Switch rooms on medium-voltage networks keep spare high-voltage fuses and the insulated tongs used to change them. Left on the floor or on a cabinet, fuses crack and tongs go missing. Operators need a wall holder that keeps three spare fuses and one pair of tongs together, ready to lift off by hand without tools.

The holder carries one end of each fuse, which lies level. A plain companion bracket beside it, drawn later with the same rests and nothing else, carries the other end. Installers choose the spacing. Both hang outside the live zone, indoors, in dust and occasional condensation.

We sell about 1,000 a year. Our works does sheet-metal, press, machining and welding work and finishing; regular suppliers offer castings, mouldings, springs, extrusions, turned parts and standard fasteners.

| Item | Target or limit |
|---|---|
| Fuses (IEC 60282-1, DIN 43625) | End caps 45 diameter x 33 long; bodies 50 to 88 diameter, 192 to 537 long; up to 6.8 kg |
| Fuse removal | Any fuse, with the other two in place |
| Clumsy loading | One fuse's whole weight on the outermost point of its rest: no lasting bend |
| Tongs | Tube 43 diameter (other makes 40 to 45), wider head at the top, at least 600 of clear tube below it; up to 2.6 kg |
| Holding the tongs | No sliding under their own weight; no fall to the floor after a knock |
| Hand force on the tongs | At most 70 N at any one holding point, in or out |
| Height on the wall | At most 600 mm |
| Reach from the wall, tongs removed | At most 170 mm |
| Mass | At most 1.2 kg |
| Wall | Up to 2 mm out of flat; 6 mm screws with 12 mm washers, in plugs |
| Works cost | At most 14 euros |

## Design

Sizes are in millimetres.

**What the fuses and tongs ask**

1. **Loads.** A 6.8 kg fuse weighs 67 N, so each end puts 33 N on its rest. The clumsy case is 67 N at the rest's front edge. The tongs weigh 26 N, and an operator may pull 70 N at one holding point. These forces are small, but they act far from the wall, so bending decides the sections.

**Three fuses behind one pair of tongs**

2. **One column of fuses.** Two rows deep would save one level, but one rest needs about 82 of depth. Two rows and a 7 deep spine come to 171, over the 170 limit before the tongs are added. I stack the three rests on one upright bar.

3. **Tongs upright, in front.** Laid level, they would need a grip on the companion bracket, which is to have only rests. Beside the bar, they would meet the fuse ends that stick out there. In front, they are held above and below the stack, at points 498 apart. The price is that the tongs must come off before a fuse does.

**A rest for a 45 cap and a 78 body**

4. **Two radii in one strip.** A seat of R23 takes the 45 cap with 1 to spare on diameter. Above it, two shoulders open into a bowl of R40, where a body of 50 to 78 lies. A cap must rise 39 to pass the lip, so gravity is the latch.

5. **Thick bodies lie on their caps.** The mouth between tab and lip is 78. A mouth for 88 would add about 10 to the depth of each rest for fuses that their caps already support. With the brackets set 33 more than the body length apart, each 30 wide cradle sits under a 33 long cap. The fuse axis is 48 from the wall, so an 88 body clears the wall by 4.

6. **Pitch 135.** The lip's edge is √(119² + 39²) = 125 from the axis of the fuse above. A cap of radius 22.5 passing over that edge leaves 102 between axes, so two 88 bodies pass with 14 to spare. A mix of lengths is tighter: a 78 body may have to leave its bowls under an 88 body that lies on its caps. The gap there is 81, which leaves 3 to spare. At a pitch of 123 it would be just under 70, and a thicker body would be trapped. The companion has the same pitch.

7. **Cradle strip 30 x 2, S355.** The clumsy load acts 79 from the middle of the tab: 67 x 79 / 20 mm³ = 265 MPa at the crease. S235 would take a set. So would S355 at 1.5 thick, where the stress is 470 MPa. Two plug welds hold the tab. If the lower one took all the pull, it would see 67 x 80 / 7.5 = 710 N, or 21 MPa over its 6.5 diameter.

**A spine that stands off a bad wall**

8. **Flat bar 30 x 4, S235, 554 long.** With one fuse on its lip, the moments about the wall are 5.8 N m from that fuse, 3.2 from the other two, 3.4 from the tongs and 0.3 from the holder itself: about 13 N m. If all of it crossed the bar at a wall hole (61 mm³), the stress would be 210 MPa. On the same bound, 3 thick bar gives 380 MPa and fails. Bar 6 thick would add 0.26 kg and break the mass limit.

9. **Two sunk feet.** The bar is joggled 3 toward the wall at each screw, so only the feet touch it. A 2 mm bulge fits behind, and so do the weld beads. Each foot has 16 of flat for a 12 washer and a 7 hole. The holes are 414 apart, between the cradles and the tong supports, where a screwdriver reaches them from the front.

**Holding the tongs clear of the fuses**

10. **U-shaped stand-offs, 20 x 3, S235.** The front of an 88 body is 92 from the wall. A U 95 long on the bar puts the clip's mounting face at 102. Its legs are 37 apart at mid-thickness, so tongs hanging on the upper clip load them with 26 x 124 / 37 = 87 N of push and pull. A single arm would put the whole moment into one joint.

11. **Tenons in round holes.** Each leg ends in a tenon 4.8 x 3, 5.7 across its corners, in a 6 hole. The shoulders square the leg. The tenon is 3 long in a 4 bar, and a plug weld from behind fills the last 1.

12. **Sprung clips.** A plain hook would let the tongs swing against the fuses. Moulded clips need a mould that 2,000 a year would hardly repay within the cost aim. I use spring steel strip 20 x 0.7, hardened to 47 HRC. The free bore is 35, the throat 25 and the mouth 34. A 45 tube lands on the flares about 3 inside their cut ends.

13. **Why 0.7.** I estimate 980 MPa with a 45 tube in the throat, against a yield near 1,350. Stress rises with thickness, so 1.0 strip would reach 1,400. Force follows the cube of thickness: 0.5 strip would cut the estimated hold on a 43 tube from 34 N to about 12 N, and the tongs would slide. These estimates need testing.

14. **Riveted, not welded.** Weld heat would ruin the temper. Two rivets one above the other stop each clip from swivelling.

**Making 1,000 a year without blanking dies**

- Back bar: stock flat bar, cropped, punched and joggled; corners rounded and burrs removed on the mill. The bends have an inside radius of 4, and the wall holes keep 4.5 from them.
- Cradle: laser cut from sheet, formed over a mandrel on a multi-slide, tumbled. Short flats part the bends.
- Stand-off: laser cut with its tenons, struck in a U die, tumbled. It is too deep and narrow for a brake punch.
- Tong clip: laser cut from annealed strip, formed tips first, then hardened, tempered, tumbled, phosphated and powder coated.
- Bought: four zinc-plated round-head rivets, DIN 660 3 x 8. The 3.3 holes leave room for the coat.
- Finish: grey powder, about 70 µm, on the welded frame and separately on the clips.

**Assembly, from bar to wall**

1. Set the bar in a jig by its wall holes.
2. Plug weld the three cradles through their tabs.
3. Seat the stand-offs' tenons, clamp the shoulders down and weld from behind.
4. Powder coat and cure the frame.
5. Rivet on the coated clips, backing the rivets through the open sides of the U.
6. Check with 43 and 88 gauges.
7. On site, screw the holder plumb, level with its companion.

**Check against the brief**

| Target | Verdict |
|---|---|
| Fuse sizes | Met to 78, on body or caps; open above 78, on caps only, so thick fuses in one holder must share one body length, and no fuse with them may be shorter |
| Removal with the others in place | Met, tongs off first: 14 to spare between 88 bodies, and 3 for a 78 body that leaves its bowls under an 88 body on its caps |
| Whole fuse on the front edge | Met: cradle 265 of 355 MPa, bar at most 210 of 235 MPa |
| Tongs stay put | To be tested: estimated hold 34 N on a 43 tube, but only 26 N on a 40 tube, against 26 N |
| No fall after a knock | To be tested: the tongs may slide until their head lands on the upper clip |
| Hand force 70 N | To be tested: estimated 22 to 58 N per clip |
| Height 600 | Met: 554 |
| Reach 170 | Met: 149 |
| Mass 1.2 kg | Met: about 1.0 kg (bar 0.52, cradles 0.22, stand-offs 0.21, clips and rivets 0.03, plus coat and weld) |
| Wall 2 mm out of flat, 6 mm screws | Met: 3 behind the bar; 7 holes, 16 flats |
| Dust and condensation | Not shown: powder can't reach the seams where tabs and legs meet the bar, which need a sealant; coat wear and grip on damp, dusty tubes are to be tested |
| Cost 14 euros | Not costed: material, labour, bought parts and finishing must be added up before release; stock bar, laser blanks without cutting dies and powder coat on plain steel serve it |

Three weak spots stay open. Only friction holds a fuse lengthwise when it lies on its body, and a knock could drop 6.8 kg on someone. A guard against that is missed: the shoulders under the body need a rubber lining, which the model lacks. Where a 50 body lies on them, a seated 45 cap clears them by less than 0.5, so a lining there would lift the cap off its seat. Before release the seat's new shape and the lining's cost have to be worked out, and its grip proved by test. The installer must know the body length before spacing the brackets for thick fuses. The buyer has yet to be asked whether thick fuses must share a holder with shorter ones; if so, the cradle's mouth must widen to take 88 bodies. The grip on a 40 tube has no reserve, so the tongs must hang with their head on the upper clip, to be tried with a 40 tube.

design.py (build123d, millimetres) builds the pieces and their assembly, and ends with product, the parts list, where each made piece names the folder of its shop programs. Its other words: bodies: what moves as one, the first standing still; joins: how the copies of a body hold; flexible: thin and springy; order: each copy with the way it comes from, and how far; show: about six seconds of the product at work; stands: false if it is held, hung or bolted down; mounted: what a wall, door or bench holds; limbs: a latch, tab or flap that bends as part of its piece; carries: the load of its use; yearly: how many are made in a year; spec: the ratings, loads, sizes and flows of such a product; tools: tool points with their payload.

FILE: design.py
"""Wall holder for three HV fuse links and the fuse tongs. The wall is the plane x = 0."""
from math import acos, degrees, radians, sin

from build123d import *


CORNER_R = 3  # free ends of bar, cradles and clips

# Back bar, with a sunk foot at each wall screw
BAR_L, BAR_W, BAR_T = 554, 30, 4
WALL_HOLE_D, WALL_HOLE_PITCH = 7, 414  # for 6 mm wall screws
FOOT_L, FOOT_STEP, FOOT_R = 16, 3, 4
FOOT_ANGLE = degrees(acos(1 - FOOT_STEP / (2 * FOOT_R + BAR_T)))
RAMP_L = (2 * FOOT_R + BAR_T) * sin(radians(FOOT_ANGLE))
BAR_FACE = FOOT_STEP + BAR_T
LEG_HOLE_D = 6  # each takes the tenon of a stand-off's leg

# Cradle: a wide bowl with a deeper seat. A fuse lies across this holder and a plain partner:
# a body of up to 78 in the bowls, a thicker one on its caps, with the holders 33 more than the body's length apart
CRADLE_W, CRADLE_T = BAR_W, 2
CRADLE_COUNT, CRADLE_PITCH, CRADLE_TOP = 3, 135, 439
TAB_L, CREASE_ANGLE = 35, 12  # the flat tab meets the bowl in a slight crease
BOWL_R, BOWL_ANGLE, LIP_ANGLE, LIP_L = 40, 39, 28, 6
SHOULDER_R, SHOULDER_ANGLE = 5, 23
CRADLE_FLAT = 2.2  # a short flat parts each two bends
SEAT_R = 23  # takes the 45 x 33 end cap of an HV fuse link, IEC 60282-1 type I / DIN 43625
SEAT_ANGLE = 2 * (90 - CREASE_ANGLE - BOWL_ANGLE + SHOULDER_ANGLE)
PLUG_D, PLUG_FIRST, PLUG_PITCH = 6.5, 9.5, 18  # two plug welds hold the tab

# Stand-off: a U that holds its clip out in front of the fuses
STAND_L, STAND_H, STAND_W, STAND_T, STAND_R = 95, 40, 20, 3, 3
STAND_PITCH = 498
LEG_PITCH = STAND_H - STAND_T
TENON_W, TENON_L = 4.8, 3  # it ends inside the bar, where a plug weld from the back fills the hole flush

# Tong clip: its jaws spring open on the 43 tube of the tongs (rods of 40 to 45)
CLIP_W, CLIP_R, CLIP_FLAT = 20, 3, 1  # a short flat parts each two bends
CLIP_T = 0.7  # the tube goes in with about 35 N and comes out with about 40 N
CLIP_BASE, NECK_L, NECK_ANGLE, JAW_R = 16, 3, 55, 18
THROAT_L, THROAT_ANGLE = 10, 20  # a straight, shallow ramp to a throat of 25 grips firmly and lets go easily
TIP_L, FLARE_ANGLE = 4, 50  # a mouth of 34: a rod of 45 lands on the flares, clear of their cut ends
JAW_SWING = 15.5  # degrees that a jaw gives as a rod of 45 passes the throat
JAW_PASSING, JAW_SEATED = 13.5, 12  # the same for the 43 tube, in the throat and in the bore

# Two round-head rivets DIN 660 3 x 8 hold each clip; they are drawn as set, and named by their grip
RIVET_D, RIVET_HOLE_D, RIVET_PITCH = 3, 3.3, 10  # the holes leave room for the coat
RIVET_HEAD_D, RIVET_HEAD_H = 5.25, 1.8
RIVET_GRIP = CLIP_T + STAND_T

# A bent strip is a list of runs: a straight length, or a bend (inside radius, angle; + is up).
# Bar, stand-off and clip are symmetric, and are listed from the middle to one end.
FOOT = [(FOOT_R, -FOOT_ANGLE), (FOOT_R, FOOT_ANGLE), FOOT_L, (FOOT_R, FOOT_ANGLE), (FOOT_R, -FOOT_ANGLE)]
FOOT_HALF = FOOT_L / 2 + RAMP_L
BAR_RUNS = [WALL_HOLE_PITCH / 2 - FOOT_HALF, *FOOT, (BAR_L - WALL_HOLE_PITCH) / 2 - FOOT_HALF]
SHOULDER = [CRADLE_FLAT, (SHOULDER_R, -SHOULDER_ANGLE), CRADLE_FLAT]
CRADLE_RUNS = [TAB_L, (SHOULDER_R, CREASE_ANGLE), CRADLE_FLAT, (BOWL_R, BOWL_ANGLE), *SHOULDER, (SEAT_R, SEAT_ANGLE),
               *SHOULDER, (BOWL_R, LIP_ANGLE), LIP_L]
STAND_RUNS = [STAND_H / 2 - STAND_T - STAND_R, (STAND_R, 90), STAND_L - STAND_T - STAND_R]
CLIP_RUNS = [CLIP_BASE / 2 - CLIP_T - CLIP_R, (CLIP_R, 90), NECK_L, (CLIP_R, -NECK_ANGLE), CLIP_FLAT,
             (JAW_R, NECK_ANGLE + THROAT_ANGLE), THROAT_L, (CLIP_R, -THROAT_ANGLE - FLARE_ANGLE), TIP_L]

# Holes, as (x, y) on each piece
WALL_HOLES = [(side * WALL_HOLE_PITCH / 2, 0) for side in (-1, 1)]
LEG_HOLES = [((side * STAND_PITCH + leg * LEG_PITCH) / 2, 0) for side in (-1, 1) for leg in (-1, 1)]
PLUG_HOLES = [(PLUG_FIRST + i * PLUG_PITCH, 0) for i in range(2)]
STAND_HOLES = [(side * RIVET_PITCH / 2, 0) for side in (-1, 1)]
CLIP_HOLES = [(y, x) for x, y in STAND_HOLES]


def strip_section(runs, thickness, z=0):
    """The side view of a bent strip whose underside starts at height z and runs toward +x."""
    with BuildSketch(Plane.XZ) as section:
        with BuildLine():
            end, heading = Vector(0, z), Vector(1, 0)
            for run in runs:
                if isinstance(run, tuple):
                    radius, angle = run
                    edge = JernArc(end, heading, radius + thickness * (angle > 0), angle)
                else:
                    edge = Line(end, end + heading * run)
                end, heading = edge @ 1, edge % 1
            offset(amount=thickness, side=Side.LEFT)
        make_face()
    return section.sketch


def end_corners(strip, thickness):
    """The short edges at a strip's free ends."""
    return strip.edges().filter_by(GeomType.LINE).filter_by(lambda edge: abs(edge.length - thickness) < 0.001)


def make_back_bar():
    with BuildPart() as bar:
        extrude(strip_section(BAR_RUNS, BAR_T, FOOT_STEP), BAR_W / 2, both=True)
        mirror(about=Plane.YZ)
        fillet(end_corners(bar, BAR_T), CORNER_R)
        with Locations(WALL_HOLES):
            Hole(WALL_HOLE_D / 2)
        with Locations(LEG_HOLES):
            Hole(LEG_HOLE_D / 2)
    return bar.part


def make_cradle():
    with BuildPart() as cradle:
        extrude(strip_section(CRADLE_RUNS, CRADLE_T), CRADLE_W / 2, both=True)
        fillet(end_corners(cradle, CRADLE_T), CORNER_R)
        with BuildSketch():
            with Locations(PLUG_HOLES):
                Circle(PLUG_D / 2)
        extrude(amount=CRADLE_T, mode=Mode.SUBTRACT)
    return cradle.part


def make_stand_off():
    with BuildPart() as stand:
        extrude(strip_section(STAND_RUNS, STAND_T), STAND_W / 2, both=True)
        with BuildSketch(Plane.XY.offset(STAND_L)):
            with Locations((LEG_PITCH / 2, 0)):
                Rectangle(STAND_T, TENON_W)
        extrude(amount=TENON_L)
        mirror(about=Plane.YZ)
        with Locations(STAND_HOLES):
            Hole(RIVET_HOLE_D / 2)
    return stand.part


def make_tong_clip():
    with BuildPart() as clip:
        extrude(strip_section(CLIP_RUNS, CLIP_T), CLIP_W / 2, both=True)
        mirror(about=Plane.YZ)
        fillet(end_corners(clip, CLIP_T), CORNER_R)
        with Locations(CLIP_HOLES):
            Hole(RIVET_HOLE_D / 2)
    return clip.part


def make_rivet():
    with BuildPart() as rivet:
        with BuildSketch(Plane.XZ):
            with BuildLine():
                rim, shank, middle = RIVET_HEAD_D / 2, RIVET_D / 2, -RIVET_GRIP / 2
                TangentArc((0, RIVET_HEAD_H), (rim, 0), tangent=(1, 0))
                Polyline((rim, 0), (shank, 0), (shank, middle), (0, middle), (0, RIVET_HEAD_H))
            make_face()
        revolve()
        mirror(about=Plane.XY.offset(middle))
    return rivet.part


# Places on the wall
CRADLE_ZS = [CRADLE_TOP - i * CRADLE_PITCH for i in range(CRADLE_COUNT)]
STAND_ZS = [(BAR_L + side * STAND_PITCH) / 2 for side in (1, -1)]
RIVET_ZS = [z + along for z in STAND_ZS for along, _ in STAND_HOLES]
WEB_X = -BAR_FACE - STAND_L
OUTWARD, INWARD, ACROSS = (0, -90, 180), (0, 90, 0), (0, -90, 90)

if __name__ == "__main__":
    back_bar, cradle, stand_off, tong_clip, rivet = make_back_bar(), make_cradle(), make_stand_off(), make_tong_clip(), make_rivet()
    assembly = Compound(children=[
        Location((0, 0, BAR_L / 2), OUTWARD) * back_bar,  # Back bar-1
        *[Location((-BAR_FACE, 0, z), OUTWARD) * cradle for z in CRADLE_ZS],  # Cradle
        *[Location((WEB_X, 0, z), INWARD) * stand_off for z in STAND_ZS],  # Stand-off
        *[Location((WEB_X, 0, z), ACROSS) * tong_clip for z in STAND_ZS],  # Tong clip
        *[Location((WEB_X - CLIP_T, 0, z), OUTWARD) * rivet for z in RIVET_ZS],  # Rivet
    ])

GREY = "#8c857c paint"  # a powder coat
CRADLES = [f"Cradle-{i + 1}" for i in range(CRADLE_COUNT)]
STANDS, CLIPS = ["Stand-off-1", "Stand-off-2"], ["Tong clip-1", "Tong clip-2"]
FRONT = [-1, 0, 0]

JAW_ROOT = CLIP_T + CLIP_R
JAWS = [{"name": f"{level} {hand} jaw", "of": clip,
         "box": [[min(0, side * 2 * JAW_R), -CLIP_W, JAW_ROOT], [max(0, side * 2 * JAW_R), CLIP_W, 3 * JAW_R]],
         "at": [WEB_X - JAW_ROOT, side * (CLIP_BASE - CLIP_T) / 2, z], "axis": [0, 0, -side], "range": [0, JAW_SWING]}
        for level, clip, z in zip(("upper", "lower"), CLIPS, STAND_ZS) for hand, side in (("left", 1), ("right", -1))]

product = {
    "name": "Wall holder for three HV fuses and fuse tongs",
    "yearly": 1000,
    "pieces": {
        "Back bar": {"folder": "back_bar", "material": "mild steel S235", "finish": GREY},
        "Cradle": {"folder": "cradle", "material": "structural steel S355", "finish": GREY},
        "Stand-off": {"folder": "stand_off", "material": "mild steel S235", "finish": GREY},
        "Tong clip": {"folder": "tong_clip", "material": "spring steel", "finish": GREY, "flexible": True},
        "Rivet": {"bought": f"RIVET {RIVET_D}x{RIVET_GRIP:g}", "finish": "zinc steel"},  # set after frame and clips are coated
    },
    "bodies": {"frame": ["Back bar-1"]},
    "joins": [[copy, "Back bar-1", "weld"] for copy in CRADLES + STANDS],  # MAG plug welds, through the tabs and onto the tenons; the weld metal is not drawn
    "order": [
        {"put": ["Back bar-1"]},
        {"put": CRADLES, "from": FRONT, "travel": 20},
        {"put": STANDS, "from": FRONT, "travel": 20},
        {"put": CLIPS, "from": FRONT, "travel": 20},
        {"put": [f"Rivet-{i + 1}" for i in range(len(RIVET_ZS))], "from": FRONT, "travel": 60},
    ],
    "limbs": JAWS,
    "show": [{"move": {jaw["name"]: angle for jaw in JAWS}, "seconds": 1.5} for angle in (JAW_PASSING, JAW_SEATED, JAW_PASSING, 0)],
    "stands": False,
    "mounted": ["Back bar-1"],  # by two 6 mm screws and plugs that the installer brings
    "carries": [*[{"on": [copy], "newtons": 33} for copy in CRADLES],  # half a fuse of 6.8 kg
                {"on": [CLIPS[0]], "newtons": 26},  # tongs of 2.6 kg, hanging by their head on the upper clip
                {"on": [CLIPS[1]], "newtons": 13}],  # half of them, where friction alone holds them
    "spec": {
        "size": [149, None, BAR_L],
        "grams": 1000,
        "mates": [["Back bar-1", f"holes {WALL_HOLE_PITCH}"],
                  *[[copy, "seat for fuse cap 45"] for copy in CRADLES],
                  *[[copy, "clip for tube 43"] for copy in CLIPS]],
        "loads": [{"on": copy, "newtons": 60, "way": FRONT} for copy in CLIPS],  # the tongs are pulled out
        "swap": {"pull": FRONT, "grip": "Back bar-1", "release": "two wall screws", "live": False, "tools": True},
    },
}
